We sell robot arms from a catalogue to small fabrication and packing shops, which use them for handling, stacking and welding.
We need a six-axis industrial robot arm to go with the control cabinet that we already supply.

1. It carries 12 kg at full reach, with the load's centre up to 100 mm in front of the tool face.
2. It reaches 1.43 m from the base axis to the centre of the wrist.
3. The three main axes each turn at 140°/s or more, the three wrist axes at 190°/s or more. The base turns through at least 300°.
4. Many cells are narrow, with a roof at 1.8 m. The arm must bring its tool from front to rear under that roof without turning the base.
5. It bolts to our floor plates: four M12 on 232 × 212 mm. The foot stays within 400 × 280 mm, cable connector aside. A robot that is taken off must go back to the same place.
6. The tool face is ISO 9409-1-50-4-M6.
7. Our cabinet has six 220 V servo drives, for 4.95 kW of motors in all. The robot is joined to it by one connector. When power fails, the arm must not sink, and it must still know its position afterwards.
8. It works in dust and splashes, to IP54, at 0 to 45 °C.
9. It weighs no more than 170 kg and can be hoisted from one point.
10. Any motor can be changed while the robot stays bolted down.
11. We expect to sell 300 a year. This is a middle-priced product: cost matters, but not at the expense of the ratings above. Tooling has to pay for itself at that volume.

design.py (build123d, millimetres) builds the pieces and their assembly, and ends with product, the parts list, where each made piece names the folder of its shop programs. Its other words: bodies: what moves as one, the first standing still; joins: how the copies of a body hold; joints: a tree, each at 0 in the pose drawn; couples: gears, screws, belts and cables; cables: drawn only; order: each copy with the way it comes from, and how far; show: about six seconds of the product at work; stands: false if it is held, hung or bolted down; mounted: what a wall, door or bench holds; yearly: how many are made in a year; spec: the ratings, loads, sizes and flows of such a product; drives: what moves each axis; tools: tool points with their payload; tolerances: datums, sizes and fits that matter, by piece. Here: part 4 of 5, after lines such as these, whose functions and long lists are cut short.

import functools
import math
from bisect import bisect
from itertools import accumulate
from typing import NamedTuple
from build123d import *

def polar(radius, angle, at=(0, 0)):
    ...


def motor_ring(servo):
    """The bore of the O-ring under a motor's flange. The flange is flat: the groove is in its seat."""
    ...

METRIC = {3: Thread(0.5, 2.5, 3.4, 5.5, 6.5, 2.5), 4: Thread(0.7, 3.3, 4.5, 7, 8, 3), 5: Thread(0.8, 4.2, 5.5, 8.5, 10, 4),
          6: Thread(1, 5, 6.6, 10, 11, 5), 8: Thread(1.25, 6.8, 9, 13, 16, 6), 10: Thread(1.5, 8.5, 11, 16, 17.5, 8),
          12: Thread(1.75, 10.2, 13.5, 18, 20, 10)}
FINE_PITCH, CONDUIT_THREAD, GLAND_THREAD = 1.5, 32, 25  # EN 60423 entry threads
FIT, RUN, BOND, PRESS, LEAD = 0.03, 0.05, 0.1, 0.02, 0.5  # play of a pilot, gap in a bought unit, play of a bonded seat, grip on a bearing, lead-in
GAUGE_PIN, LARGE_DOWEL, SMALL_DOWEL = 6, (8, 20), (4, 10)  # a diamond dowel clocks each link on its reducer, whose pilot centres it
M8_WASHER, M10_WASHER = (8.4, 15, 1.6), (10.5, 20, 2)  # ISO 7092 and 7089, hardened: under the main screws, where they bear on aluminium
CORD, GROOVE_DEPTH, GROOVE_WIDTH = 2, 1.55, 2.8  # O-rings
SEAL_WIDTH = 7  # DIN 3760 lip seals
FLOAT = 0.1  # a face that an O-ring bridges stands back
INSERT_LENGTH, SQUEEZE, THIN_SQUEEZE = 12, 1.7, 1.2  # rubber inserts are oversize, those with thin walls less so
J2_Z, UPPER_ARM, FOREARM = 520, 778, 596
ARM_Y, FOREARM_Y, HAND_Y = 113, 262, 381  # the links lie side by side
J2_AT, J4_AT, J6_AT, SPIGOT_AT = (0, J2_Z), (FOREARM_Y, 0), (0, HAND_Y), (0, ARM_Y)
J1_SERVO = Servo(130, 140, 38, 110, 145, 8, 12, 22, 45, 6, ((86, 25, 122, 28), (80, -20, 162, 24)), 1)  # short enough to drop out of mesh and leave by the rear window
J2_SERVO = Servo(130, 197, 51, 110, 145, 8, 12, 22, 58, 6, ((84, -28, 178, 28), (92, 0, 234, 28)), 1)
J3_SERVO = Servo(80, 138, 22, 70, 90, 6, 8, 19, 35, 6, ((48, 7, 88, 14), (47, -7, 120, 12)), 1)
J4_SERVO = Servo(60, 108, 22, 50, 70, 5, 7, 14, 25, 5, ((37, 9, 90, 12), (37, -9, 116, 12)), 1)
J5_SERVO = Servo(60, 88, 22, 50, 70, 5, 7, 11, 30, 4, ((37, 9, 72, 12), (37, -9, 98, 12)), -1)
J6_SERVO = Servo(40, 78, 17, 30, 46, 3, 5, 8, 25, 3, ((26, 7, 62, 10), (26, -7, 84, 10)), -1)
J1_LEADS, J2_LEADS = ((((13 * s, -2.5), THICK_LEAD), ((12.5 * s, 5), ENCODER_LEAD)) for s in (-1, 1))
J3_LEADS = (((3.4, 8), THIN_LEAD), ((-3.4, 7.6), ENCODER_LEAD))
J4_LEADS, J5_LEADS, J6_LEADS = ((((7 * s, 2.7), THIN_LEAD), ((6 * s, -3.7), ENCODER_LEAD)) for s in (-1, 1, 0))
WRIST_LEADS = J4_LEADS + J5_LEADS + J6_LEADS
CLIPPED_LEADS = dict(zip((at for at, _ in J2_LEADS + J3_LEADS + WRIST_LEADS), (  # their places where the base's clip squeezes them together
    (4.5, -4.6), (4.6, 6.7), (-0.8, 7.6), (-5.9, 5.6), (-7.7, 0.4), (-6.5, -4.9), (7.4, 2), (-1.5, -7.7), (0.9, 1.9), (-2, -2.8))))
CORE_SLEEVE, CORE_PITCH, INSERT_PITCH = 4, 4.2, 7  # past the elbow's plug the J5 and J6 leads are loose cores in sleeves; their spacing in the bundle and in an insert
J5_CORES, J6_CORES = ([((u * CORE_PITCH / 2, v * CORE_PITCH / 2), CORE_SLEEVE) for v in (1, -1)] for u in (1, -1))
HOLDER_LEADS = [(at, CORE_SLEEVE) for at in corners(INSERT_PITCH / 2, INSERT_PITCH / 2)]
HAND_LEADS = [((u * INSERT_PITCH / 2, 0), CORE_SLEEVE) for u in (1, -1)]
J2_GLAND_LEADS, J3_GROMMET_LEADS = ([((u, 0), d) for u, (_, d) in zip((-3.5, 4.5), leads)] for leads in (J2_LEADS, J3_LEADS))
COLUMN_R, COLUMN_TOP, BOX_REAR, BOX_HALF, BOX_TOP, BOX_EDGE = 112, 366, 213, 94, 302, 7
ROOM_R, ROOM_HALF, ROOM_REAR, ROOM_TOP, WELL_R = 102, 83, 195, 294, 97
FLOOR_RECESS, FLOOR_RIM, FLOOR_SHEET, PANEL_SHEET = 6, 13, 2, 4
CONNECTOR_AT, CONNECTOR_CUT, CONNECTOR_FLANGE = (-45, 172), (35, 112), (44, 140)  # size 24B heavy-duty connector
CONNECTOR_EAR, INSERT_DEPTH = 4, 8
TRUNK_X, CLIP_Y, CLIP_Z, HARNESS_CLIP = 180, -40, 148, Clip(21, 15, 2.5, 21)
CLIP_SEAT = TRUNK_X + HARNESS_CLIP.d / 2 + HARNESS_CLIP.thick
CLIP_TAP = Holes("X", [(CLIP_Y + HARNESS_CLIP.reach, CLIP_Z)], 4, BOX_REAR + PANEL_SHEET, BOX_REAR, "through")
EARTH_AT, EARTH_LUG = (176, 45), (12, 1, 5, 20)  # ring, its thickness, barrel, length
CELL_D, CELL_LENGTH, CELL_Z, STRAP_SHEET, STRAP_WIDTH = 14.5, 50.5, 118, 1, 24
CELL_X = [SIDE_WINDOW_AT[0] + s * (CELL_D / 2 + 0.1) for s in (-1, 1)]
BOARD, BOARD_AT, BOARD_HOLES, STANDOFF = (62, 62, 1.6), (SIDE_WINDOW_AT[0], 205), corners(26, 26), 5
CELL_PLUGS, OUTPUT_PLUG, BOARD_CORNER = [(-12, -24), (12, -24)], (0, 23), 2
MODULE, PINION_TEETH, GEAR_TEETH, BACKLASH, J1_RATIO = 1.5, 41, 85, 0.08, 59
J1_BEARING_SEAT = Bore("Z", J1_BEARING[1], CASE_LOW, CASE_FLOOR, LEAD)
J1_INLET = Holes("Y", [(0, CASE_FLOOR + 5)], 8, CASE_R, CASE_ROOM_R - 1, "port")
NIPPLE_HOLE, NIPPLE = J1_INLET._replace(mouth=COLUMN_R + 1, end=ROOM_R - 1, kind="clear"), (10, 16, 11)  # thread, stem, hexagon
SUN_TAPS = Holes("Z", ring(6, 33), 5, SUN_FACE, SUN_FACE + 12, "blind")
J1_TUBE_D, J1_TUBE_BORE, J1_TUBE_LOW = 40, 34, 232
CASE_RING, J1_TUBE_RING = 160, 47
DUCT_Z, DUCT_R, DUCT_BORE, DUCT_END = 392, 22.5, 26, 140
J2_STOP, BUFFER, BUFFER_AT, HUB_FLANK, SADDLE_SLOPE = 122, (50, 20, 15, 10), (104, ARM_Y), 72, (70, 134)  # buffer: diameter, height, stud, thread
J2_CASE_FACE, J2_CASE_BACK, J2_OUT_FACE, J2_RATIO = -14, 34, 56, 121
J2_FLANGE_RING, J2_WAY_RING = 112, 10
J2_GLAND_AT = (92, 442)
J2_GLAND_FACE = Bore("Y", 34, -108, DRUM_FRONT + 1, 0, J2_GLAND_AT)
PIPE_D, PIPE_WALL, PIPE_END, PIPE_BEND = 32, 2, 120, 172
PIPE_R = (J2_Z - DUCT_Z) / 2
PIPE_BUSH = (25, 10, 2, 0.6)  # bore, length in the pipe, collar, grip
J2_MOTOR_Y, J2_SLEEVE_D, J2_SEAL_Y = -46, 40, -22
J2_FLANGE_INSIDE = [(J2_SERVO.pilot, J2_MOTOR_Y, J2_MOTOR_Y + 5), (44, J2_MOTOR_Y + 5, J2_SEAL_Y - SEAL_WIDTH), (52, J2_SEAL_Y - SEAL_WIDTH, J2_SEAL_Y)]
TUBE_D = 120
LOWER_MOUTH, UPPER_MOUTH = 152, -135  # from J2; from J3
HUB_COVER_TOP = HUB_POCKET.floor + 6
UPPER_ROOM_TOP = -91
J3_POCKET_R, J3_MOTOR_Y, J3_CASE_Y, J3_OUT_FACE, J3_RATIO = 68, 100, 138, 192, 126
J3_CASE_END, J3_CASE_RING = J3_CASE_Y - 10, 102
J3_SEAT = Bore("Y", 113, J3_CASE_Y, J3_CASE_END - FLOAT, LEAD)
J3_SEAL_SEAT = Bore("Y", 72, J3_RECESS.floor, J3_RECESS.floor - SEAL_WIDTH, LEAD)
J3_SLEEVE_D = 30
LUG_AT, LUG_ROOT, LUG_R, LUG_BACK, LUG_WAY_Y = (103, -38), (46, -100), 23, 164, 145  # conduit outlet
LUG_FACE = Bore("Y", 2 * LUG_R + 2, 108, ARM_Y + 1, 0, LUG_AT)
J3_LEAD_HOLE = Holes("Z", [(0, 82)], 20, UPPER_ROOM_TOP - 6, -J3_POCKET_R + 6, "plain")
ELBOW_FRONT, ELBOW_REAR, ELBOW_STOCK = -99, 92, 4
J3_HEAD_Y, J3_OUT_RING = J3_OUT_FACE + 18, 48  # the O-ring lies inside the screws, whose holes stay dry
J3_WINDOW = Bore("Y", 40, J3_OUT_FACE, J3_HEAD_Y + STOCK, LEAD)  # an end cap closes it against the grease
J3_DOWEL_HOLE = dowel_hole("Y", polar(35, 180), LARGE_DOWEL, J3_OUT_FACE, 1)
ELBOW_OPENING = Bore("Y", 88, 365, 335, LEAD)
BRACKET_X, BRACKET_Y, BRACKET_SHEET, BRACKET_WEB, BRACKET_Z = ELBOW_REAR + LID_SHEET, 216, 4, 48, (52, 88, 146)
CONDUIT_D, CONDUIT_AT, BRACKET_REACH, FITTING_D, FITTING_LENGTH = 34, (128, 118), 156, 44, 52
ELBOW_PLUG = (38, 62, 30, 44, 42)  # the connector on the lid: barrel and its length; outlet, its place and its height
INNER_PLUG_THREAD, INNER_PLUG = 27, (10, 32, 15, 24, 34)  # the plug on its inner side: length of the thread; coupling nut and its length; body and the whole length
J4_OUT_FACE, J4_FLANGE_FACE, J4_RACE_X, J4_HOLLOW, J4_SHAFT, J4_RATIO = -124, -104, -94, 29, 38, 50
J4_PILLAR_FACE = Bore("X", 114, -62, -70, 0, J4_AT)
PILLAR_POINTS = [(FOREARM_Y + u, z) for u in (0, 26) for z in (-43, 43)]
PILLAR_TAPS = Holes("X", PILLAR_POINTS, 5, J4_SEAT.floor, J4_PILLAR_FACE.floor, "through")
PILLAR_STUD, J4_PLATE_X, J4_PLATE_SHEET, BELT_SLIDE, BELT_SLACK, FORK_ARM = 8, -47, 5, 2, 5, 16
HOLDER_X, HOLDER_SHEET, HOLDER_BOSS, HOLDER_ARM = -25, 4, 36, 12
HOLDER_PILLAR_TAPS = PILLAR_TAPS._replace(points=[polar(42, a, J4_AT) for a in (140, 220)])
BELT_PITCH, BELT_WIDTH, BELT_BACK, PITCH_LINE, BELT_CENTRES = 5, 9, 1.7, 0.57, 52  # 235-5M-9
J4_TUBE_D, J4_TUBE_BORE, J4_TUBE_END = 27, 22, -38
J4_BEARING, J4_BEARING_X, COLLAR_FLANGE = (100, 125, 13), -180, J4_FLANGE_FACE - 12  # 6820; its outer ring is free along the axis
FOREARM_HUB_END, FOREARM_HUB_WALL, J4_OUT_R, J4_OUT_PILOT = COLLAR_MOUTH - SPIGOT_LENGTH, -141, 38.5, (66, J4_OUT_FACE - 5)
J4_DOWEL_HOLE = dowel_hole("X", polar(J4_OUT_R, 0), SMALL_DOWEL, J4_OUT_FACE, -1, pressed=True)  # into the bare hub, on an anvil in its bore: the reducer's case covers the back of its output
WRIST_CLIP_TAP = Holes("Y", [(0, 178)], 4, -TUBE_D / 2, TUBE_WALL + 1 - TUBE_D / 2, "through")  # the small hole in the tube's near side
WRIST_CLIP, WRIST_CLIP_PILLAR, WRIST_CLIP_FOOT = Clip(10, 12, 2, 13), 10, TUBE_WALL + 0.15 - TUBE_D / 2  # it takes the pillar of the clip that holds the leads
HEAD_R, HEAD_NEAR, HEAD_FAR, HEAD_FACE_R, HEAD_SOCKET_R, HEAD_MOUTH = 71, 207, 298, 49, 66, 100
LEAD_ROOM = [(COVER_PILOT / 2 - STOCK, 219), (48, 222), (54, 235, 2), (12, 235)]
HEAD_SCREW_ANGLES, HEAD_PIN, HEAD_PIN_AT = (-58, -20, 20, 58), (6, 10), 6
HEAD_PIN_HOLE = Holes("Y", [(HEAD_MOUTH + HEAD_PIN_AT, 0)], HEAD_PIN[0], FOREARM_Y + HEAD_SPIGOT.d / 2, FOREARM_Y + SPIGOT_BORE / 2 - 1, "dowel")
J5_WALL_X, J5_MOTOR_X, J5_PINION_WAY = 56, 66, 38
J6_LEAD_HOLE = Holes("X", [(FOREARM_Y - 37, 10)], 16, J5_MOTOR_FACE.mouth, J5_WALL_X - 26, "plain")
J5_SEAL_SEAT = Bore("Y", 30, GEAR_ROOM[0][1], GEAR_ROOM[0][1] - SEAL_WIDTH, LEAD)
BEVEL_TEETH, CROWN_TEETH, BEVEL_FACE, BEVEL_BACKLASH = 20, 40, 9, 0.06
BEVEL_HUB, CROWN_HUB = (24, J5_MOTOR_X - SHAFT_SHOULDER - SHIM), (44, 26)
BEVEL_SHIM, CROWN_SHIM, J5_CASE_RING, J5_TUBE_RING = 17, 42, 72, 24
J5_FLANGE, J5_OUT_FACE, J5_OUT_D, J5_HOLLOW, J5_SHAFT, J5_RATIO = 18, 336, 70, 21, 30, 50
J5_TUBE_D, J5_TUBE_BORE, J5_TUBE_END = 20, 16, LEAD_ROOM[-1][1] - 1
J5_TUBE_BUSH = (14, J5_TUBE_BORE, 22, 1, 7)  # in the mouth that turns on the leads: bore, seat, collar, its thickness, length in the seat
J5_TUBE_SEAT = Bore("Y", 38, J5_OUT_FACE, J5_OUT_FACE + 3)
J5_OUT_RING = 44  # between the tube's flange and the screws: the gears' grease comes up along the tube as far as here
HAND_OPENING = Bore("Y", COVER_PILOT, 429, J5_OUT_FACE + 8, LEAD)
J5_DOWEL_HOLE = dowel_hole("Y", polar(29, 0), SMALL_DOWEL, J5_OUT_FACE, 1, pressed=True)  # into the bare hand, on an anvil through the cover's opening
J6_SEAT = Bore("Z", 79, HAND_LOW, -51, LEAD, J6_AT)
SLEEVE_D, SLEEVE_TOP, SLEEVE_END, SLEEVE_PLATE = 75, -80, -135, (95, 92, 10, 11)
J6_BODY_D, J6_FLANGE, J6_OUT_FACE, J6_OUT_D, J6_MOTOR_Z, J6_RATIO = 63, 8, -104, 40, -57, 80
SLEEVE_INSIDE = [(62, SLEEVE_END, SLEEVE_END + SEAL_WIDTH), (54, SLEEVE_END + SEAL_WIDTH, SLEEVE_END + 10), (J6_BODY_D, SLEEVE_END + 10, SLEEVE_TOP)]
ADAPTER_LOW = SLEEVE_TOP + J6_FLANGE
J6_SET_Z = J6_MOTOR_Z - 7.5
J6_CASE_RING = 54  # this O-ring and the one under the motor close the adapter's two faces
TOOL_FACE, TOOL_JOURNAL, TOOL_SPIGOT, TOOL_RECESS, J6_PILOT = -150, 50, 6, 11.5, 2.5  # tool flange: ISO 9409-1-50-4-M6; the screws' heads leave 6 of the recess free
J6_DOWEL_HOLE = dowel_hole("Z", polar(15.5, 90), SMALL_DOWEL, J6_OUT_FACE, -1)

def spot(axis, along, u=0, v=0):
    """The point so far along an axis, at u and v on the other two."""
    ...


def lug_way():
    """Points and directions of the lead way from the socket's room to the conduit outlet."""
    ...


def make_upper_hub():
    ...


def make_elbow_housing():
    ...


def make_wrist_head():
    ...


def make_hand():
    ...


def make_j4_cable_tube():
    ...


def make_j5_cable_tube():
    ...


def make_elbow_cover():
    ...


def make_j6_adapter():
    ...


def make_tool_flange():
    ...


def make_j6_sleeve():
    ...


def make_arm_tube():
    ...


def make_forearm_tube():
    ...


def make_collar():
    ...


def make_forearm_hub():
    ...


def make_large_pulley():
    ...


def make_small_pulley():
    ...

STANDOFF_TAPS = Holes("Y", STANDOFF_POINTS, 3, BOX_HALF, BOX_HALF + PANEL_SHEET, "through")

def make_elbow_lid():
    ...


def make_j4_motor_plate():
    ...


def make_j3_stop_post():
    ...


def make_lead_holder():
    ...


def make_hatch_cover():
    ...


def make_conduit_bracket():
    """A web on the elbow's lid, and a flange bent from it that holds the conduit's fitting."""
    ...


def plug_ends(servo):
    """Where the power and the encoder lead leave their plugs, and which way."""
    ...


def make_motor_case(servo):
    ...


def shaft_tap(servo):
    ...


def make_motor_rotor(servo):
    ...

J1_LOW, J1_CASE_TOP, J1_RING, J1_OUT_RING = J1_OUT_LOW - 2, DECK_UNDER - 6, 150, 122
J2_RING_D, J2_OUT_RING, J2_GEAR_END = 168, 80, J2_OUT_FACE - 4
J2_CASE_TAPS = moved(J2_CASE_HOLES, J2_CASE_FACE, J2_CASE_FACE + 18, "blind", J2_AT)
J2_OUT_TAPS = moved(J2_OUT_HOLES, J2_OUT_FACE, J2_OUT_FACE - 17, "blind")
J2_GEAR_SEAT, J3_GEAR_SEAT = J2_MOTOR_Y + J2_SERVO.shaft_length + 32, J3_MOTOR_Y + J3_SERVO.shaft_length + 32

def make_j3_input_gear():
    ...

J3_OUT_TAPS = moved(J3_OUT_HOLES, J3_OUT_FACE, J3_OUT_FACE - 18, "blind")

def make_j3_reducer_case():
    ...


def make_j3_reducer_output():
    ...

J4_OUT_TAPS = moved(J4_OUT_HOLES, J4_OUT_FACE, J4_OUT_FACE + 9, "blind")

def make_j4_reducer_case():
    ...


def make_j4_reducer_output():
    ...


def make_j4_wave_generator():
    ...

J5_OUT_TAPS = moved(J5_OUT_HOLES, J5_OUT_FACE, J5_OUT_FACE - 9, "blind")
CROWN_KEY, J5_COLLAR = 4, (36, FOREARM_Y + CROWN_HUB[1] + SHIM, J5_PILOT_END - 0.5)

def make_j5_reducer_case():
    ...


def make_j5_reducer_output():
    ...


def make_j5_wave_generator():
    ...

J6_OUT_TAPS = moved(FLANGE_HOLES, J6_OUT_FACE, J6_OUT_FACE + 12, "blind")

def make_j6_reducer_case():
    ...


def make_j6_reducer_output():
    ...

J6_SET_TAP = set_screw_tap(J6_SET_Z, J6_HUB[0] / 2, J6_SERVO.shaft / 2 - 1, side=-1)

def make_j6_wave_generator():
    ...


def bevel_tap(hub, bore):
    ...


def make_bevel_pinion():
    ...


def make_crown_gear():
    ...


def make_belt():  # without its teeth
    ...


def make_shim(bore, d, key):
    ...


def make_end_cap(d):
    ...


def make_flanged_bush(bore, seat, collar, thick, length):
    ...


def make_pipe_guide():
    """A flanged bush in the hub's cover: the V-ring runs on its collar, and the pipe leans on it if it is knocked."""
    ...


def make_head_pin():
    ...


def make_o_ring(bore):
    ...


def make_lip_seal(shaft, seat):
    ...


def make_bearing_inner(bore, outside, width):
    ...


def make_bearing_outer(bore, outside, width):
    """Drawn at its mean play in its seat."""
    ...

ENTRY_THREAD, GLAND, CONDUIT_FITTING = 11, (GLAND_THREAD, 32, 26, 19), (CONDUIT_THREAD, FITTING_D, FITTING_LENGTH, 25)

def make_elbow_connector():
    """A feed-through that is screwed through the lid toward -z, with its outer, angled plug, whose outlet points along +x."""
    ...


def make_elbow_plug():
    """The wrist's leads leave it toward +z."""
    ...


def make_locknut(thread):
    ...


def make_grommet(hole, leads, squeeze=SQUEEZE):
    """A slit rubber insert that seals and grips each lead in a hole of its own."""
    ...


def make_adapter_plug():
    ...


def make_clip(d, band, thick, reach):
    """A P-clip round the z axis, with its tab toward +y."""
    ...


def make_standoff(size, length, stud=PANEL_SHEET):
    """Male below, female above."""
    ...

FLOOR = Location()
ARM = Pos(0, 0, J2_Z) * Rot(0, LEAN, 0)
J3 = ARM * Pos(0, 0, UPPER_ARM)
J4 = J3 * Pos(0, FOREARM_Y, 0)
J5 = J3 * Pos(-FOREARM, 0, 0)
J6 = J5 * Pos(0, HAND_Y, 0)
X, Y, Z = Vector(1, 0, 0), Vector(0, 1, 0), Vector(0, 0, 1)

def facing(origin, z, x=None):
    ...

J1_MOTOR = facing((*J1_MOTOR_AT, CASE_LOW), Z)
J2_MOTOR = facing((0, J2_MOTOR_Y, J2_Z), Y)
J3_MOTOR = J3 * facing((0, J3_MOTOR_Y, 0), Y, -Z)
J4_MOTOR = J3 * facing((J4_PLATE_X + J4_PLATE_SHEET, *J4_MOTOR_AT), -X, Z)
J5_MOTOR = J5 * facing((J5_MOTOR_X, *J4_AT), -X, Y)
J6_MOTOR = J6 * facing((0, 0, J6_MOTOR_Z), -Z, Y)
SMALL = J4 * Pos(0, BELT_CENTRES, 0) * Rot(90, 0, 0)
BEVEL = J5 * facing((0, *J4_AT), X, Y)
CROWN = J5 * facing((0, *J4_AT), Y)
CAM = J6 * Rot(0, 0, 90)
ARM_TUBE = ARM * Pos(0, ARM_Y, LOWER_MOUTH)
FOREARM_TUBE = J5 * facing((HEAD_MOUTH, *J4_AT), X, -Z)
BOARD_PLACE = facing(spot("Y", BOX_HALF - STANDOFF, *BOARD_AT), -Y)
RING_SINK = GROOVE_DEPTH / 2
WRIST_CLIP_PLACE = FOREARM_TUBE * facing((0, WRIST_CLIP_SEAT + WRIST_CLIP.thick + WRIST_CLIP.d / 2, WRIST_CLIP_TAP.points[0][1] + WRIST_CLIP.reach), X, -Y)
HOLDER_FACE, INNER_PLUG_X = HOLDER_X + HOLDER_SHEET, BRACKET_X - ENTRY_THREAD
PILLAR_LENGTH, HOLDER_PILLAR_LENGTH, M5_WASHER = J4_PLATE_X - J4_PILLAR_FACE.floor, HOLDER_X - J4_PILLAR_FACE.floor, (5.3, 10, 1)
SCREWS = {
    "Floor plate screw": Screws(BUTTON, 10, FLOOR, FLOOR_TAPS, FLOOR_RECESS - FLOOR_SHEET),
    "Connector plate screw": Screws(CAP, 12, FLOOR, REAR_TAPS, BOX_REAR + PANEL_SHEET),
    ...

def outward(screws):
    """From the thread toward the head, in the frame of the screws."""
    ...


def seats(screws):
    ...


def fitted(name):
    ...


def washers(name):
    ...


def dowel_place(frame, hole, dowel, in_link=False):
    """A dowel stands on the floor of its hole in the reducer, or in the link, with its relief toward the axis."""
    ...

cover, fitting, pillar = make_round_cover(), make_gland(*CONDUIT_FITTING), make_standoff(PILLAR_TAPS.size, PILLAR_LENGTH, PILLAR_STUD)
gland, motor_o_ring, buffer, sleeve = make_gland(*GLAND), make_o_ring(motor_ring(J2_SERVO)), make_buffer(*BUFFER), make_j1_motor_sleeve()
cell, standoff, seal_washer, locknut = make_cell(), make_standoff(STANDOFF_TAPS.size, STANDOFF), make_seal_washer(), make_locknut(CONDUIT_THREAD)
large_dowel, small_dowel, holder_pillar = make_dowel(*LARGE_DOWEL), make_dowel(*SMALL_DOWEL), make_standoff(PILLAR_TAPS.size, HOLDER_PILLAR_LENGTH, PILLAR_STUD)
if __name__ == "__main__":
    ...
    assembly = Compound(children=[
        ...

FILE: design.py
        facing((0, HUB_COVER_TOP, J2_Z), Y) * make_pipe_guide(),  # Pipe guide-1
        ARM_TUBE * make_arm_tube(),  # Arm tube-1
        J3 * make_upper_hub(),  # Upper hub-1
        J3 * Pos(*J3_LEAD_HOLE.points[0], -J3_POCKET_R - 2 - INSERT_LENGTH) * make_grommet(J3_LEAD_HOLE.size, J3_GROMMET_LEADS),  # Grommet-1
        J3 * facing(spot("Y", LUG_FACE.floor, *LUG_AT), -Y) * fitting,  # Conduit fitting-1
        J3 * make_j3_reducer_case(),  # J3 reducer case-1
        J3 * make_j3_reducer_output(),  # J3 reducer output-1
        dowel_place(J3, J3_DOWEL_HOLE, LARGE_DOWEL) * large_dowel,  # Large dowel-3
        J3 * Rot(0, 90, 0) * make_j3_input_gear(),  # J3 input gear-1
        J3 * facing((0, J3_GEAR_SEAT, 0), Y) * seal_washer,  # Seal washer-2
        J3 * facing((0, J3_SEAT.floor - RING_SINK + FLOAT / 2, 0), Y) * make_o_ring(J3_CASE_RING),  # J3 case O-ring-1
        J3 * facing((0, J3_OUT_FACE + RING_SINK, 0), Y) * make_o_ring(J3_OUT_RING),  # J3 output O-ring-1
        J3 * facing((0, J3_SEAL_SEAT.floor, 0), Y) * make_lip_seal(J3_SLEEVE_D, J3_SEAL_SEAT.d),  # Lip seal 30-1
        J3_MOTOR * make_motor_case(J3_SERVO),  # J3 motor-1
        J3_MOTOR * make_motor_rotor(J3_SERVO),  # J3 rotor-1
        J3_MOTOR * Pos(0, 0, RING_SINK) * make_o_ring(motor_ring(J3_SERVO)),  # J3 motor O-ring-1
        J3 * make_elbow_housing(),  # Elbow housing-1
        J3 * facing((0, J3_WINDOW.floor - SEAL_WIDTH - LEAD, 0), Y) * make_end_cap(J3_WINDOW.d),  # End cap-1
        J3 * make_j3_stop_post(),  # J3 stop post-1
        J3 * facing((0, ELBOW_OPENING.mouth, 0), Y) * make_elbow_cover(),  # Elbow cover-1
        J3 * make_elbow_lid(),  # Elbow lid-1

        J4 * facing((BRACKET_X, 0, 0), X, Z) * make_elbow_connector(),  # Elbow connector-1
        J4 * facing((ELBOW_REAR, 0, 0), -X, Z) * locknut,  # Locknut-1
        J4 * facing((INNER_PLUG_X, 0, 0), -X) * make_elbow_plug(),  # Elbow plug-1
        J3 * make_conduit_bracket(),  # Conduit bracket-1
        J3 * facing(spot("Y", BRACKET_Y, *CONDUIT_AT), -Y) * fitting,  # Conduit fitting-2
        J3 * facing(spot("Y", BRACKET_Y - 2, *CONDUIT_AT), Y) * make_grommet(CONDUIT_FITTING[3], WRIST_LEADS, THIN_SQUEEZE),  # Conduit insert-1
        J3 * facing(spot("Y", BRACKET_Y + BRACKET_SHEET, *CONDUIT_AT), Y) * locknut,  # Locknut-2
        J4 * make_j4_reducer_case(),  # J4 reducer case-1
        J4 * make_j4_reducer_output(),  # J4 reducer output-1
        dowel_place(J4, J4_DOWEL_HOLE, SMALL_DOWEL, in_link=True) * small_dowel,  # Small dowel-1
        J4 * make_j4_wave_generator(),  # J4 wave generator-1
        J4 * make_large_pulley(),  # Large pulley-1
        SMALL * make_small_pulley(),  # Small pulley-1
        J4 * make_belt(),  # Belt-1
        *[J3 * facing((J4_PILLAR_FACE.floor, *p), X) * pillar for p in PILLAR_POINTS],  # Motor pillar
        *[J3 * facing((J4_PILLAR_FACE.floor, *p), X) * holder_pillar for p in HOLDER_PILLAR_TAPS.points],  # Holder pillar
        J3 * make_lead_holder(),  # Lead holder-1
        J4 * facing((HOLDER_FACE, 0, 0), X) * gland,  # Gland-2
        J4 * facing((HOLDER_X, 0, 0), -X) * make_locknut(GLAND_THREAD),  # Gland locknut-1
        J4 * facing((HOLDER_FACE + INSERT_LENGTH, 0, 0), X) * make_grommet(GLAND[3], HOLDER_LEADS),  # Holder insert-1
        J3 * make_j4_motor_plate(),  # J4 motor plate-1
        J4_MOTOR * make_motor_case(J4_SERVO),  # J4 motor-1
        J4_MOTOR * make_motor_rotor(J4_SERVO),  # J4 rotor-1
        J4 * make_j4_cable_tube(),  # J4 cable tube-1
        J4 * make_collar(),  # Collar-1
        J4 * facing((J4_BEARING_X, 0, 0), X) * make_bearing_inner(*J4_BEARING),  # J4 bearing inner-1
        J4 * facing((J4_BEARING_X, 0, 0), X) * make_bearing_outer(*J4_BEARING),  # J4 bearing outer-1
        J4 * make_forearm_hub(),  # Forearm hub-1
        FOREARM_TUBE * make_forearm_tube(),  # Forearm tube-1
        FOREARM_TUBE * make_hatch_cover(),  # Hatch cover-1
        FOREARM_TUBE * facing(spot("Y", WRIST_CLIP_FOOT, *WRIST_CLIP_TAP.points[0]), Y) * make_standoff(WRIST_CLIP_TAP.size, WRIST_CLIP_PILLAR),  # Wrist clip pillar-1
        WRIST_CLIP_PLACE * make_clip(*WRIST_CLIP),  # Wrist clip-1
        J5 * make_wrist_head(),  # Wrist head-1
        J5 * facing(spot("Y", FOREARM_Y + TUBE_D / 2, *HEAD_PIN_HOLE.points[0]), -Y) * make_head_pin(),  # Head pin-1
        J5 * facing((0, J5_SEAL_SEAT.floor, 0), Y) * make_lip_seal(J5_TUBE_D, J5_SEAL_SEAT.d),  # Lip seal 20-1
        J5 * facing((0, HEAD_NEAR, 0), -Y) * cover,  # Round cover-1
        J5_MOTOR * make_motor_case(J5_SERVO),  # J5 motor-1
        J5_MOTOR * make_motor_rotor(J5_SERVO),  # J5 rotor-1
        J5_MOTOR * Pos(0, 0, RING_SINK) * make_o_ring(motor_ring(J5_SERVO)),  # J5 motor O-ring-1
        BEVEL * Pos(0, 0, BEVEL_HUB[1]) * make_shim(J5_SERVO.shaft, BEVEL_SHIM, J5_SERVO.key),  # Pinion shim-1
        CROWN * Pos(0, 0, CROWN_HUB[1]) * make_shim(J5_SHAFT, CROWN_SHIM, CROWN_KEY),  # Crown shim-1
        BEVEL * make_bevel_pinion(),  # Bevel pinion-1
        CROWN * make_crown_gear(),  # Crown gear-1
        J5 * make_j5_reducer_case(),  # J5 reducer case-1
        J5 * make_j5_reducer_output(),  # J5 reducer output-1
        J5 * facing((0, HEAD_FAR + RING_SINK, 0), Y) * make_o_ring(J5_CASE_RING),  # J5 case O-ring-1
        dowel_place(J5, J5_DOWEL_HOLE, SMALL_DOWEL, in_link=True) * small_dowel,  # Small dowel-2
        J5 * make_j5_wave_generator(),  # J5 wave generator-1
        J5 * make_j5_cable_tube(),  # J5 cable tube-1
        J5 * facing((0, J5_TUBE_SEAT.floor + RING_SINK - FLOAT / 2, 0), Y) * make_o_ring(J5_TUBE_RING),  # J5 tube O-ring-1
        J5 * facing((0, J5_OUT_FACE + RING_SINK, 0), Y) * make_o_ring(J5_OUT_RING),  # J5 output O-ring-1
        J5 * facing((0, J5_TUBE_END, 0), -Y) * make_flanged_bush(*J5_TUBE_BUSH),  # J5 tube bush-1
        J5 * facing((0, HAND_OPENING.floor, 0), -Y) * make_grommet(J5_TUBE_BORE, HAND_LEADS, THIN_SQUEEZE),  # Hand insert-1
        J5 * make_hand(),  # Hand-1
        J5 * facing((0, HAND_OPENING.mouth, 0), Y) * cover,  # Round cover-2
        J6 * make_j6_sleeve(),  # J6 sleeve-1
        J6 * make_j6_adapter(),  # J6 adapter-1
        J6 * Pos(0, 0, ADAPTER_LOW + RING_SINK) * make_o_ring(J6_CASE_RING),  # J6 case O-ring-1
        J6_MOTOR * Pos(0, 0, RING_SINK) * make_o_ring(motor_ring(J6_SERVO)),  # J6 motor O-ring-1
        J6 * facing((0, 1 - J6_SEAT.d / 2, J6_SET_Z), -Y) * make_adapter_plug(),  # Adapter plug-1
        J6 * make_j6_reducer_case(),  # J6 reducer case-1
        J6 * make_j6_reducer_output(),  # J6 reducer output-1
        dowel_place(J6, J6_DOWEL_HOLE, SMALL_DOWEL) * small_dowel,  # Small dowel-3
        CAM * make_j6_wave_generator(),  # J6 wave generator-1
        J6_MOTOR * make_motor_case(J6_SERVO),  # J6 motor-1
        J6_MOTOR * make_motor_rotor(J6_SERVO),  # J6 rotor-1
        J6 * Pos(0, 0, SLEEVE_END) * make_lip_seal(TOOL_JOURNAL, SLEEVE_INSIDE[0][0]),  # Lip seal 50-1
        J6 * make_tool_flange(),  # Tool flange-1
        *fitted("Floor plate screw"),  # Floor plate screw
        *fitted("Connector plate screw"),  # Connector plate screw
        *fitted("Connector screw"),  # Connector screw
        *fitted("Battery panel screw"),  # Battery panel screw
        *fitted("Strap screw"),  # Strap screw
        *fitted("Clip screw"),  # Clip screw
        *fitted("Earth screw"),  # Earth screw
        *fitted("Board screw"),  # Board screw
        *fitted("J1 case screw"),  # J1 case screw
        *fitted("J1 output screw"),  # J1 output screw
        *fitted("Centre gear screw"),  # Centre gear screw
        *fitted("Gear case screw"),  # Gear case screw
        *fitted("Stop post screw"),  # Stop post screw
        *fitted("J1 outlet plug"),  # J1 outlet plug
        *fitted("J1 motor screw"),  # J1 motor screw
        *fitted("Pinion set screw"),  # Pinion set screw
        *fitted("J2 case screw"),  # J2 case screw
        *washers("J2 case screw"),  # J2 case washer
        *fitted("Jacking hole plug"),  # Jacking hole plug
        *fitted("Pipe screw"),  # Pipe screw
        *fitted("J2 flange screw"),  # J2 flange screw
        *fitted("J2 inlet plug"),  # J2 inlet plug
        *fitted("J2 outlet plug"),  # J2 outlet plug
        *fitted("J2 motor screw"),  # J2 motor screw
        *fitted("J2 gear screw"),  # J2 gear screw
        *fitted("J2 output screw"),  # J2 output screw
        *washers("J2 output screw"),  # J2 output washer
        *fitted("Hub cover screw"),  # Hub cover screw
        *fitted("Arm cross screw"),  # Arm cross screw
        *fitted("J3 case screw"),  # J3 case screw
        *fitted("J3 inlet plug"),  # J3 inlet plug
        *fitted("J3 outlet plug"),  # J3 outlet plug
        *fitted("Crown plug"),  # Crown plug
        *fitted("J3 motor screw"),  # J3 motor screw
        *fitted("J3 gear screw"),  # J3 gear screw
        *fitted("J3 output screw"),  # J3 output screw
        *washers("J3 output screw"),  # J3 output washer
        *fitted("J3 post screw"),  # J3 post screw
        *fitted("Elbow cover screw"),  # Elbow cover screw
        *fitted("Eye plug"),  # Eye plug
        *fitted("Lid screw"),  # Lid screw
        *fitted("Bracket screw"),  # Bracket screw
        *fitted("J4 case screw"),  # J4 case screw
        *fitted("J4 output screw"),  # J4 output screw
        *fitted("Motor plate screw"),  # Motor plate screw
        *washers("Motor plate screw"),  # Motor plate washer
        *fitted("J4 motor screw"),  # J4 motor screw
        *fitted("Holder screw"),  # Holder screw
        *fitted("Large pulley set screw"),  # Large pulley set screw
        *fitted("Small pulley set screw"),  # Small pulley set screw
        *fitted("Forearm cross screw"),  # Forearm cross screw
        *fitted("Wrist head screw"),  # Wrist head screw
        *fitted("Wrist clip screw"),  # Wrist clip screw
        *fitted("Hatch screw"),  # Hatch screw
        *fitted("J5 grease plug"),  # J5 grease plug
        *fitted("Wrist cover screw"),  # Wrist cover screw
        *fitted("J5 motor screw"),  # J5 motor screw
        *fitted("Bevel set screw"),  # Bevel set screw
        *fitted("Crown set screw"),  # Crown set screw
        *fitted("J5 case screw"),  # J5 case screw
        *fitted("J5 output screw"),  # J5 output screw
        *fitted("Hand cover screw"),  # Hand cover screw
        *fitted("Sleeve screw"),  # Sleeve screw
        *fitted("J6 case screw"),  # J6 case screw
        *fitted("J6 motor screw"),  # J6 motor screw
        *fitted("J6 set screw"),  # J6 set screw
        *fitted("Tool flange screw"),  # Tool flange screw
    ])


# ---------------------------------------------------------------- cables
def point(frame, at):
    return list((frame * Pos(at)).position)


def way(frame, direction):
    return list(((frame * Pos(direction)).position - frame.position).normalized())


def stop(body, frame, at, direction, side=X, spread=1, packed=()):
    """A place that the leads pass; side is the first axis of their bundle, which an insert spreads and a clip packs."""
    return body, Vector(point(frame, Vector(at))), Vector(way(frame, Vector(direction))), Vector(way(frame, Vector(side))) * spread, dict(packed)


def beside(stops, offset):
    return [(body, at + side * u + direction.cross(side) * v, direction, side, {}) for body, at, direction, side, packed in stops for u, v in [packed.get(offset, offset)]]


def laid(stops, offset=(0, 0)):
    return [[body, list(at), list(direction)] for body, at, direction, *_ in beside(stops, offset)]


INSERT_X, FLOOR_LANE = BOX_REAR + PANEL_SHEET - INSERT_DEPTH, -64  # the harness lies aside, so that the J1 motor can be lowered
FROM_CONNECTOR = [stop("base", FLOOR, (INSERT_X, CONNECTOR_AT[0], 190), -X, -Y), *(stop("base", FLOOR, (TRUNK_X, CLIP_Y, CLIP_Z + z), -Z, -Y, packed=CLIPPED_LEADS) for z in (10, -10)),
                  *(stop("base", FLOOR, at, direction, -Y) for at, direction in (((TRUNK_X, CONNECTOR_AT[0] - 8, 76), -Z), ((135, FLOOR_LANE, 20), -X), ((5, FLOOR_LANE, 20), -X)))]
THROUGH_J1 = [stop("base", FLOOR, (-55, -45, 80), Z, -Y), stop("base", FLOOR, (-3, 0, J1_TUBE_LOW - 12), Z), stop("shoulder", FLOOR, (-3, 0, DUCT_Z - 26), Z)]
THROUGH_J2 = [stop("shoulder", FLOOR, (0, 26, DUCT_Z), Y), stop("shoulder", FLOOR, (0, PIPE_BEND, DUCT_Z), Y), stop("shoulder", FLOOR, (0, PIPE_BEND + PIPE_R, DUCT_Z + PIPE_R), Z),
              stop("shoulder", FLOOR, (0, PIPE_BEND, J2_Z), -Y), stop("upper arm", ARM, (0, PIPE_END - PIPE_BUSH[2], 0), -Y), stop("upper arm", ARM, (0, 94, 26), Z),
              stop("upper arm", ARM, (0, ARM_Y, LOWER_MOUTH), Z), stop("upper arm", J3, (0, ARM_Y, -260), Z)]
CONDUIT = [stop("upper arm", J3, spot("Y", LUG_FACE.floor - FITTING_LENGTH, *LUG_AT), -Y), stop("upper arm", J3, spot("Y", -178, *LUG_AT), -Y),
           stop("upper arm", J3, (106, -209, -1), (0, 0.7, 1)), stop("elbow", J3, (115, -112, 68), (0, 1, 0.47)), stop("elbow", J3, (126, 50, 116), (0, 1, 0.08)),
           stop("elbow", J3, spot("Y", BRACKET_Y - FITTING_LENGTH, *CONDUIT_AT), Y)]
THROUGH_J3 = [*(stop("upper arm", J3, at, direction, (1, 0, -1)) for at, direction in lug_way()), *CONDUIT,
              stop("elbow", J3, spot("Y", BRACKET_Y + ENTRY_THREAD, *CONDUIT_AT), Y), stop("elbow", J4, (BRACKET_X + ELBOW_PLUG[3], 0, 80), -Z),
              stop("elbow", J4, (BRACKET_X + ELBOW_PLUG[3], 0, ELBOW_PLUG[4]), -Z)]
# Inside the lid a loose turn lets that be drawn back, to undo the plug. From the holder's gland the J5 and J6 leads run along J4's axis, and then as a coil to the clip in the forearm:
# 1 m, which winds and unwinds with J4; even as twist alone its 170 degrees would be 170 a metre. The J6 leads go on for another metre, in a second coil, to the insert
# in the hand, and take J5's 150 degrees. All are clamped with their axes at mid-range, and where the bundle moves its bends have a radius of 30 or more.
PLUG_TAIL, SLACK_R, SPREAD, FLEX_R = INNER_PLUG_X - INNER_PLUG[4], 22, INSERT_PITCH / CORE_PITCH, 7.5 * CORE_SLEEVE
COIL_START = (J5.inverse() * WRIST_CLIP_PLACE).position
COIL_R, COIL_PITCH, COIL_TURNS, COIL_MOUTH = FOREARM_Y - COIL_START.Y, 22, 2.75, FOREARM + FOREARM_HUB_WALL


def coil(*turns):
    """Stops on the coils, so many turns past the clip. One more turn, before the first, leads out from the axis."""
    def at(turn):
        inward = max(-turn - COIL_TURNS, 0)
        x = COIL_START.X - COIL_PITCH * turn + (COIL_MOUTH - COIL_START.X - COIL_PITCH * (COIL_TURNS + 1)) * inward ** 2
        return spot("X", x, *polar(COIL_R * (1 - inward ** 3) ** 2, 180 + 360 * turn, J4_AT))
    return [stop("forearm", J5, at(t), at(t + 0.001) - at(t - 0.001), spot("X", 0, *polar(1, 360 * t))) for t in turns]


def eighths(start, end):
    return [start + k / 8 for k in range(round(8 * (end - start)) + 1)]


FROM_ELBOW = [stop("elbow", J4, (PLUG_TAIL, 0, 0), -X, Y)]
SLACK_TURN = [stop("elbow", J4, spot("Y", y, *polar(SLACK_R, a, (PLUG_TAIL - SLACK_R, -SLACK_R))), spot("Y", 0, *polar(1, a + 90)), Y) for a, y in ((180, -10), (270, -6), (0, 4), (90, 4))]
THROUGH_J4 = [*SLACK_TURN, *(stop("elbow", J4, (HOLDER_FACE + x, 0, 0), -X, Y, SPREAD) for x in (GLAND[2], INSERT_LENGTH)), stop("elbow", J4, (J4_TUBE_END, 0, 0), -X, Z),
              *coil(*eighths(-COIL_TURNS - 1, 0))]
LEAD_ROOM_Y, LEAD_ANGLE = LEAD_ROOM[1][1], 10  # they cross the room behind the cover on a radius, and enter the tube in one bend
THROUGH_J5 = [*coil(*eighths(0.25, COIL_TURNS)), stop("forearm", J5, (175, *J6_LEAD_HOLE.points[0]), -X, Z),
              *(stop("forearm", J5 * Rot(0, -LEAD_ANGLE, 0), at, direction, Z) for at, direction in (
                  ((J5_MOTOR_X, LEAD_ROOM_Y + 2, 0), -X), ((FLEX_R - 3, LEAD_ROOM_Y, 0), -X), ((-3, LEAD_ROOM_Y + FLEX_R, 0), Y))),
              *(stop("hand", J5, (0, HAND_OPENING.floor - y, 0), Y, X, SPREAD) for y in (INSERT_LENGTH, 0)),
              stop("hand", J5, (0, 358, 14), Z), stop("hand", J5, (0, 358, 40), Z), stop("hand", J5, (0, HAND_Y, 64), Y)]
BATTERY_LOOP = [stop("base", FLOOR, at, direction) for at, direction in (  # long enough to take the panel off with the cells connected
    ((155, 72, 220), X), ((170, 70, 200), -Z), ((170, 70, 110), -Z), ((170, 58, 98), -Y), ((170, 46, 110), Z), ((180, 46, 196), Z), ((196, 20, 220), -Y), ((196, -32, 220), -Y), ((INSERT_X, CONNECTOR_AT[0], 220), X))]
EARTH_LEAD = [stop("base", FLOOR, at, direction) for at, direction in (
    ((EARTH_AT[0], ROOM_HALF - (EARTH_LUG[1] + EARTH_LUG[2]) / 2, EARTH_AT[1] + EARTH_LUG[3]), Z), ((190, 58, 160), Z), ((196, 20, 210), -Y), ((196, -32, 210), -Y), ((INSERT_X, CONNECTOR_AT[0], 210), X))]
TO_J3 = [*FROM_CONNECTOR, *THROUGH_J1, *THROUGH_J2]
SHEATHS = ("black rubber", "dark grey rubber")


def motor_leads(body, place, servo, leads, trunk, branch=lambda k: ()):
    """The power lead and the encoder lead of one motor: along the trunk, by their branch, into their plugs."""
    return [{"d": d, "finish": finish, "through": [*laid(trunk, offset), *laid(branch(k)), *laid([stop(body, place, end, -direction)])]}
            for k, ((offset, d), finish, (end, direction)) in enumerate(zip(leads, SHEATHS, plug_ends(servo)))]


def j1_branch(k):
    """A bow over the plugs, long enough to take the connector plate off."""
    (x, y, _), bend = (J1_MOTOR * Pos(plug_ends(J1_SERVO)[k][0])).position, (27, 16)[k]
    start = CONNECTOR_AT[0] + 13
    return [stop("base", FLOOR, (x - 6 * k, start, 225), Z), stop("base", FLOOR, (x - 6 * k, start + bend, 225 + bend), Y), stop("base", FLOOR, (x - 6 * k, max(y, start + 2 * bend), 225), -Z)]


def j2_branch(k):
    x, z = J2_GLAND_AT[0] + J2_GLAND_LEADS[k][0][0], J2_GLAND_AT[1]
    return [stop("shoulder", FLOOR, (40, 2 + 8 * k, 408), X, Y), stop("shoulder", FLOOR, (x - 2, 14, z - 22), (0.5, 0, 1), Y), stop("shoulder", FLOOR, (x, J2_CASE_FACE, z), -Y),
            stop("shoulder", FLOOR, (x, J2_GLAND_FACE.floor - GLAND[2], z), -Y)]


def j3_branch(k):
    x, y = J3_GROMMET_LEADS[k][0][0], J3_LEAD_HOLE.points[0][1]
    return [stop("upper arm", J3, (x, y, UPPER_ROOM_TOP - 15), Z), stop("upper arm", J3, (x, y, -J3_POCKET_R + 2), Z), stop("upper arm", J3, (2 * x, y - 20, -48), -Y)]


def j4_branch(k):
    y = (9, -9)[k]
    return [stop("elbow", J4, (24, 3 * k, 22 + 4 * k), (-1, 0, 1), Y), stop("elbow", J4, (-14 + 8 * k, 28 + y / 2, 44), Y), stop("elbow", J4, (10 + 10 * k, BELT_CENTRES + y, 37), X, Y)]


def j5_branch(k):
    """From the clip along the far wall, outside the second coil."""
    return [stop("forearm", J5, (COIL_START.X - 4, FOREARM_Y, -44 - 4 * k), Y), stop("forearm", J5, (COIL_START.X - 45, FOREARM_Y + 46, -9 - 5 * k), -X), stop("forearm", J5, (225, FOREARM_Y + 47, 6 * k - 9), -X)]


def j6_branch(k):
    return beside(THROUGH_J5, ((0.5 - k) * CORE_PITCH, 0))


def cell_leads():
    """Red and black from the top of each cell to its plug on the board."""
    top, y = CELL_Z + CELL_LENGTH / 2, BOX_HALF - CELL_D / 2
    return [{"d": 1.2, "finish": finish, "through": laid([stop("base", FLOOR, (x + s * 2, y, top), Z), stop("base", FLOOR, (x + s * 2, y - 11, top + 24), Z),
                                                         stop("base", BOARD_PLACE, (u + s * 1.25, v, BOARD[2]), -Z)])}
            for x, (u, v) in zip(CELL_X, CELL_PLUGS) for s, finish in ((-1, "red plastic"), (1, "black plastic"))]


# Rails, all from the cabinet through the base's connector:
#   motor power, 3 x 220 V from six servo drives, peak 24 A (J1), 33 A (J2), 14 A (J3), 8 A (J4), 5 A (J5), 3 A (J6);
#     each black lead has U, V, W and earth (1.5 mm2 for J1 and J2, 0.75 for the others) and the brake pair, as thin-wall ETFE cores under a screen and a PUR sheath;
#     past the elbow's plug those of J5 and J6 are fine-stranded (0.34 mm2, earth 0.75), and lie loose in a spiral screen and a woven sleeve, as do their encoders' pairs
#   brakes, 24 V, 0.9 A (J1, J2), 0.5 A (J3), 0.3 A (wrist), each from its drive's brake output; they close without power
#   encoders, 5 V, 0.1 A each; each grey lead has supply, serial pair and battery pair, to its drive's encoder input
#   encoder backup, 3.6 V, 0.6 mA, from two cells through the battery board to the connector, where it joins the grey leads
#   earth, 4 mm2, from the connector's frame to the earth screw in the base; each other link is earthed through the motor that it carries,
#     and the elbow's connector joins the three earth cores of the wrist leads: 0.025 ohm to the elbow, 0.09 to the hand
# The stop buttons and the fence switch are wired to the cabinet, where two contactors cut the drives and the brakes' 24 V.
# The harness has two sections, which are plugged to the two sides of the elbow's connector. Each lead comes with its motor plug fitted and loose crimp contacts at its other end,
# which are threaded through and clicked into their insert; the ties aren't drawn
CABLES = [
    *motor_leads("base", J1_MOTOR, J1_SERVO, J1_LEADS, FROM_CONNECTOR[:1], j1_branch),
    *motor_leads("shoulder", J2_MOTOR, J2_SERVO, J2_LEADS, [*FROM_CONNECTOR, *THROUGH_J1], j2_branch),
    *motor_leads("upper arm", J3_MOTOR, J3_SERVO, J3_LEADS, TO_J3, j3_branch),
    *({"d": d, "finish": finish, "through": laid([*TO_J3, *THROUGH_J3], offset)} for (offset, d), finish in zip(WRIST_LEADS, 3 * SHEATHS)),
    *motor_leads("elbow", J4_MOTOR, J4_SERVO, J4_LEADS, FROM_ELBOW, j4_branch),
    *motor_leads("forearm", J5_MOTOR, J5_SERVO, J5_CORES, [*FROM_ELBOW, *THROUGH_J4], j5_branch),
    *motor_leads("hand", J6_MOTOR, J6_SERVO, J6_CORES, [*FROM_ELBOW, *THROUGH_J4], j6_branch),
    {"d": CONDUIT_D, "finish": "black plastic", "through": laid(CONDUIT)},  # the conduit round the six wrist leads
    *cell_leads(),
    {"d": 3, "finish": "grey rubber", "through": laid([stop("base", BOARD_PLACE, (*OUTPUT_PLUG, BOARD[2]), Z), *BATTERY_LOOP])},
    {"d": 4, "finish": "green plastic", "through": laid(EARTH_LEAD)},
]


# ---------------------------------------------------------------- the product
def made(name, material, finish, **more):
    return {name: {"folder": name.lower().replace(" ", "_"), "material": material, "finish": finish, **more}}


def bought(name, sold_as, finish, material, grams, *taps, **more):
    threads = [{"male": False, "d": t.size, "pitch": METRIC[t.size].pitch, "from": list(spot(t.axis, t.mouth, *p)), "to": list(spot(t.axis, t.end, *p))} for t in taps for p in t.points]
    return {name: {"bought": sold_as, "finish": finish, "material": material, "grams": grams, **({"threads": threads} if threads else {}), **more}}


def thread(male, d, pitch, start, end):
    return {"male": male, "d": d, "pitch": pitch, "from": [0, 0, start], "to": [0, 0, end]}


def motor(axis, rating, grams, *taps):
    sold_as = f"AC servo motor {rating}, 220 V, 3000 rpm (4500 at most), shaft oil seal, multi-turn absolute encoder"
    return bought(f"{axis} motor", sold_as, "black paint", "aluminium", round(0.75 * grams)) | bought(f"{axis} rotor", sold_as, "steel", "steel", round(0.25 * grams), *taps)


def reducer(sold_as, *parts):
    return {k: v for name, grams, *taps in parts for k, v in bought(name, sold_as, "steel", "steel", grams, *taps).items()}


def o_ring(name, bore):
    return {name: {"bought": f"ORING {bore}x{CORD}"}}


def lip_seal(shaft, seat, grams, name=None):
    return bought(name or f"Lip seal {shaft}", f"radial shaft seal DIN 3760 {shaft} x {seat} x {SEAL_WIDTH}, NBR", "black rubber", "rubber NBR", grams)


def bearing(name, sold_as, inner, outer):
    return bought(f"{name} inner", sold_as, "steel", "steel", inner) | bought(f"{name} outer", sold_as, "steel", "steel", outer)


def p_clip(name, clip, grams):
    return bought(name, f"rubber-lined P-clip DIN 3016, {clip.d} x {clip.band}", "zinc steel", "steel", grams)


def grommet(name, hole, leads):
    return bought(name, f"slit sealing insert {hole} x {INSERT_LENGTH} for {len(leads)} leads", "black rubber", "rubber NBR", 3)


def standoff(name, size, length, grams, stud=PANEL_SHEET, metal="brass"):
    pitch = METRIC[size].pitch
    return bought(name, f"hexagon standoff M{size} x {length:g}, male and female", metal, metal, grams, threads=[thread(True, size, pitch, 0, -stud), thread(False, size, pitch, length, 1)])


def diamond_pin(name, dowel, grams):
    return bought(name, "hardened diamond locating pin {} x {}".format(*dowel), "steel", "steel", grams)


def hard_washer(name, washer, grams):
    return bought(name, "hardened washer {:g} x {:g} x {:g}, 300 HV".format(*washer), "zinc steel", "steel", grams)


WHITE, CAST, BAR, SHEET, GEAR_STEEL = "white paint", "aluminium A356", "aluminium 6061-T6", "steel DC01", "case-hardening steel 16MnCr5"
# The foundry delivers the aluminium castings heat treated to T6 and the base stress relieved; the routes leave its furnace out
PIECES = (

    made("Base", "cast iron", WHITE) | made("Floor plate", SHEET, "zinc steel") | made("Connector plate", "mild steel S235", WHITE) | made("Battery panel", "mild steel S235", WHITE)
    | made("Battery strap", SHEET, "zinc steel") | made("Battery board", "FR4", "green") | made("Gear case", CAST, "aluminium")
    | made("Centre gear", GEAR_STEEL, "steel") | made("J1 pinion", GEAR_STEEL, "steel") | made("J1 cable tube", "steel C45", "blackened steel") | made("Stop post", "structural steel S355", WHITE)
    | made("Shoulder", CAST, WHITE) | made("J2 motor flange", BAR, "black paint") | made("Cable pipe", "mild steel S235", WHITE) | made("Pipe flange", "mild steel S235", WHITE)
    | made("Lower hub", CAST, WHITE) | made("Hub cover", BAR, WHITE) | made("Arm tube", BAR, WHITE) | made("Upper hub", CAST, WHITE)
    | made("Elbow housing", CAST, WHITE) | made("Round cover", BAR, WHITE) | made("Elbow lid", "aluminium 5052-H32", WHITE) | made("Conduit bracket", "mild steel S235", "zinc steel")
    | made("Large pulley", BAR, "aluminium") | made("Small pulley", BAR, "aluminium") | made("Hatch cover", "aluminium 5052-H32", WHITE)
    | made("J4 motor plate", "mild steel S235", "zinc steel") | made("J4 cable tube", "acetal (POM)", "black plastic") | made("Collar", BAR, WHITE)
    | made("Forearm tube", BAR, WHITE) | made("Wrist head", CAST, WHITE) | made("J5 cable tube", "steel C45", "blackened steel") | made("Hand", CAST, WHITE)
    | made("Elbow cover", BAR, WHITE) | made("J6 sleeve", BAR, WHITE) | made("J6 adapter", BAR, "aluminium") | made("Tool flange", "alloy steel 42CrMo4", "blackened steel")
    | made("J1 motor sleeve", "structural steel S355", "zinc steel") | made("J3 stop post", "structural steel S355", WHITE) | made("Lead holder", "mild steel S235", "zinc steel") | made("Forearm hub", BAR, WHITE)
    | motor("J1", "130 frame 1.5 kW 4.8 N m, 24 V brake 9 N m", 7800) | motor("J2", "130 frame 2 kW 6.4 N m, 24 V brake 12 N m", 11000, shaft_tap(J2_SERVO))
    | motor("J3", "80 frame 750 W 2.39 N m, 24 V brake 3.2 N m", 3300, shaft_tap(J3_SERVO)) | motor("J4", "60 frame 400 W 1.27 N m, 24 V brake 1.5 N m", 1650)
    | motor("J5", "60 frame 200 W 0.64 N m, 24 V brake 1.5 N m", 1250) | motor("J6", "40 frame 100 W 0.32 N m, 24 V brake 0.35 N m", 650)
    | reducer(f"hollow cycloidal reducer size C25, {J1_RATIO}:1, with main bearings for 1850 N m of tilt", ("J1 reducer case", 3400), ("J1 reducer output", 6600), ("J1 reducer sun", 700, SUN_TAPS))
    | reducer(f"cycloidal reducer size 80, {J2_RATIO}:1, with angular-contact main bearings", ("J2 reducer case", 5500, J2_CASE_TAPS), ("J2 reducer output", 7200, J2_OUT_TAPS), ("J2 input gear", 700))
    | reducer(f"cycloidal reducer size 25N, {J3_RATIO}:1, with angular-contact main bearings", ("J3 reducer case", 1300), ("J3 reducer output", 2500, J3_OUT_TAPS), ("J3 input gear", 300))
    | reducer(f"sealed hollow strain wave reducer size 25, {J4_RATIO}:1, with crossed roller bearing", ("J4 reducer case", 700), ("J4 reducer output", 1100, J4_OUT_TAPS), ("J4 wave generator", 300))
    | reducer(f"sealed hollow strain wave reducer size 20, {J5_RATIO}:1, with crossed roller bearing", ("J5 reducer case", 450), ("J5 reducer output", 730, J5_OUT_TAPS), ("J5 wave generator", 200))
    | reducer(f"strain wave reducer size 17, {J6_RATIO}:1, with crossed roller bearing", ("J6 reducer case", 420), ("J6 reducer output", 180, J6_OUT_TAPS), ("J6 wave generator", 80, J6_SET_TAP))
    | bought("Bevel pinion", f"hardened bevel gear, module {MODULE}, {BEVEL_TEETH} teeth", "steel", "steel", 90, bevel_tap(BEVEL_HUB, J5_SERVO.shaft))
    | bought("Crown gear", f"hardened bevel gear, module {MODULE}, {CROWN_TEETH} teeth", "steel", "steel", 150, bevel_tap(CROWN_HUB, J5_SHAFT))
    | bought("Belt", "toothed belt HTD 235-5M-9, 5 mm pitch", "black rubber", "rubber CR", 9)
    | bearing("Gear bearing", "ball bearing 6810, 50 x 65 x 7", 24, 28) | bearing("J4 bearing", "sealed ball bearing 6820-2RS C2, 100 x 125 x 13", 150, 170)
    | lip_seal(J1_TUBE_D, J1_BEARING_SEAT.d, 24, "J1 tube seal") | lip_seal(J2_SLEEVE_D, J2_FLANGE_INSIDE[-1][0], 12) | lip_seal(J3_SLEEVE_D, J3_SEAL_SEAT.d, 35)
    | lip_seal(J5_TUBE_D, J5_SEAL_SEAT.d, 5) | lip_seal(TOOL_JOURNAL, SLEEVE_INSIDE[0][0], 14)
    | o_ring("J1 case O-ring", J1_RING) | o_ring("J1 output O-ring", J1_OUT_RING) | o_ring("Motor O-ring", motor_ring(J2_SERVO)) | o_ring("J2 case O-ring", J2_RING_D)
    | o_ring("J2 flange O-ring", J2_FLANGE_RING) | o_ring("J2 output O-ring", J2_OUT_RING) | o_ring("J3 output O-ring", J3_OUT_RING) | o_ring("J3 motor O-ring", motor_ring(J3_SERVO))
    | o_ring("J1 tube O-ring", J1_TUBE_RING) | o_ring("Gear case O-ring", CASE_RING) | o_ring("Grease way O-ring", J2_WAY_RING) | o_ring("J3 case O-ring", J3_CASE_RING)
    | o_ring("J5 motor O-ring", motor_ring(J5_SERVO)) | o_ring("J5 case O-ring", J5_CASE_RING) | o_ring("J5 tube O-ring", J5_TUBE_RING) | o_ring("J5 output O-ring", J5_OUT_RING)
    | o_ring("J6 motor O-ring", motor_ring(J6_SERVO)) | o_ring("J6 case O-ring", J6_CASE_RING)
    | bought("End cap", f"end cap seal {J3_WINDOW.d} x {SEAL_WIDTH}, NBR on steel", "black rubber", "rubber NBR", 11)
    | bought("V-ring", f"V-ring seal VA-{PIPE_D}, NBR", "black rubber", "rubber NBR", 2) | bought("Pipe guide", "flanged plastic plain bush 34 x 38 x 12", "grey plastic", "acetal (POM)", 5)
    | bought("Grease nipple", "long grease nipple DIN 71412 M8", "zinc steel", "steel", 14, threads=[thread(True, J1_INLET.size, METRIC[J1_INLET.size].pitch, 0, -NIPPLE[0])])
    | bought("Pinion shim", f"shim ring {J5_SERVO.shaft} x {BEVEL_SHIM} with key slot, 0.7 to 1.3 thick", "steel", "steel", 1) | bought("Crown shim", f"shim ring {J5_SHAFT} x {CROWN_SHIM} with key slot, 0.7 to 1.3 thick", "steel", "steel", 5)
    | bought("Seal washer", "bonded seal washer M6, 10 x 1", "steel", "steel", 0.4)
    | bought("J5 tube bush", "flanged plastic plain bush 14 x 16 x 8", "grey plastic", "acetal (POM)", 0.8) | {"Head pin": {"bought": "ISO2338 {}x{}".format(*HEAD_PIN)}}
    | bought("J2 stop buffer", "polyurethane buffer 50 x 20, 90 Shore A, on a steel plate with an M10 stud", "black rubber", "TPU", 85, threads=[thread(True, 10, 1.5, 0, -BUFFER[2])])
    | bought("Connector", "heavy-duty connector size 24B with hood, keyed inserts 500 V 40 A and 250 V 10 A", "grey paint", "aluminium", 750)
    | bought("Gland", "cable gland M25 x 1.5", "black plastic", "PA6", 18, threads=[thread(True, GLAND_THREAD, FINE_PITCH, 0, -ENTRY_THREAD)])
    | bought("Conduit fitting", "swivel conduit fitting M32 x 1.5 for conduit NW29", "black plastic", "PA6", 45, threads=[thread(True, CONDUIT_THREAD, FINE_PITCH, 0, -ENTRY_THREAD)])
    | bought("Elbow connector", "circular bulkhead feed-through connector M32 x 1.5 with angled outer plug, keyed, 36 crimp contacts 250 V 10 A", "nickel", "aluminium", 200,
             threads=[thread(True, CONDUIT_THREAD, FINE_PITCH, 0, -ENTRY_THREAD), thread(True, INNER_PLUG_THREAD, FINE_PITCH, -ENTRY_THREAD, -ENTRY_THREAD - INNER_PLUG[0])])
    | bought("Elbow plug", "circular plug with coupling nut M27 x 1.5 and cable clamp, keyed, 36 crimp contacts 250 V 10 A", "nickel", "aluminium", 45,
             threads=[thread(False, INNER_PLUG_THREAD, FINE_PITCH, 1, INNER_PLUG[0])])
    | bought("Gland locknut", "locknut M25 x 1.5", "nickel", "brass", 8, threads=[thread(False, GLAND_THREAD, FINE_PITCH, 0, 4)])
    | bought("Locknut", "locknut M32 x 1.5", "nickel", "brass", 13, threads=[thread(False, CONDUIT_THREAD, FINE_PITCH, 0, 4)])
    | grommet("Grommet", J3_LEAD_HOLE.size, J3_LEADS) | grommet("J2 gland insert", GLAND[3], J2_LEADS) | grommet("Conduit insert", CONDUIT_FITTING[3], WRIST_LEADS)
    | grommet("Holder insert", GLAND[3], HOLDER_LEADS) | grommet("Hand insert", J5_TUBE_BORE, HAND_LEADS)
    | bought("Pipe bush", "ribbed end bush for 32 mm steel conduit", "black rubber", "rubber NBR", 3)
    | bought("Adapter plug", "rubber blanking plug for a 5 mm hole, 8 long", "black rubber", "rubber NBR", 0.25)
    | p_clip("Harness clip", HARNESS_CLIP, 13) | p_clip("Wrist clip", WRIST_CLIP, 5)
    | bought("Earth lug", "toothed ring terminal M6, 4 to 6 mm2", "tin", "copper", 2)
    | bought("Cell pad", "self-adhesive EPDM foam pad 27 x 24 x 5", "black rubber", "foam", 1)
    | bought("Encoder cell", "lithium thionyl chloride primary cell ER14505, 3.6 V 2.4 Ah, with leads and plug", "blue plastic", "steel", 19)
    | standoff("Standoff", STANDOFF_TAPS.size, STANDOFF, 1) | standoff("Clip pillar", CLIP_TAP.size, BOX_REAR - CLIP_SEAT, 6) | standoff("Motor pillar", PILLAR_TAPS.size, PILLAR_LENGTH, 9, PILLAR_STUD, "steel")
    | standoff("Holder pillar", PILLAR_TAPS.size, HOLDER_PILLAR_LENGTH, 16, PILLAR_STUD, "steel") | standoff("Wrist clip pillar", WRIST_CLIP_TAP.size, WRIST_CLIP_PILLAR, 3)
    | hard_washer("J2 case washer", M8_WASHER, 1.5) | hard_washer("J2 output washer", M10_WASHER, 3.6) | hard_washer("J3 output washer", M8_WASHER, 1.5)
    | diamond_pin("Large dowel", LARGE_DOWEL, 6.5) | diamond_pin("Small dowel", SMALL_DOWEL, 0.8) | {"Motor plate washer": {"bought": "ISO7089 M5"}}
    | {name: {"bought": f"{s.standard} M{s.taps.size}x{s.length}", "finish": "zinc steel"} for name, s in SCREWS.items()}
)
COUNTS = {name: len(seats(s)) for name, s in SCREWS.items()} | {name.replace("screw", "washer"): len(seats(s)) for name, s in SCREWS.items() if s.washer}
COUNTS |= {"Seal washer": 2, "Encoder cell": 2, "Standoff": 4, "J2 stop buffer": 2, "Motor pillar": 4, "Holder pillar": 2, "J1 motor sleeve": 4, "Locknut": 2}


def copies(*names):
    """All copies of these pieces; a name with its number stands for itself."""
    return [c for n in names for c in ([n] if n not in PIECES else [f"{n}-{k + 1}" for k in range(COUNTS.get(n, 1))])]


def put(names, frame=None, direction=None, travel=40):
    return {"put": copies(*names.split(", ")), **({"from": way(frame, direction), "travel": travel} if frame else {})}


def drive_in(name, way_in=12):
    s = SCREWS[name]
    return put(name, s.frame, outward(s), s.length + way_in)


def drive_in_with_washers(name):
    s = SCREWS[name]
    return put(name.replace("screw", "washer"), s.frame, outward(s), s.length), drive_in(name)


def drive_in_rows(name):
    """One step for each row of screws round a tube."""
    s, names = SCREWS[name], iter(copies(name))
    return [put(", ".join(next(names) for _ in s.taps.points), s.frame * place, outward(s), 2 * s.length) for place in s.taps.places]


def group(name, *steps):
    return {"group": name, "steps": list(steps)}


def hinge(name, on, moves, frame, at, axis, *limits):
    return {"name": name, "type": "hinge", "on": on, "moves": moves, "at": point(frame, Vector(at)), "axis": way(frame, axis), **({"range": list(limits)} if limits else {})}


def couple(follows, drive, ratio, follower, driver, **more):
    return {"follows": follows, "drive": drive, "ratio": ratio, "between": copies(follower, driver), **more}


def drive(axis, rated, peak, speed):
    return {"joint": axis, "by": copies(f"{axis} motor", f"{axis} rotor"), "rated": rated, "peak": peak, "speed": speed, "brake": True}
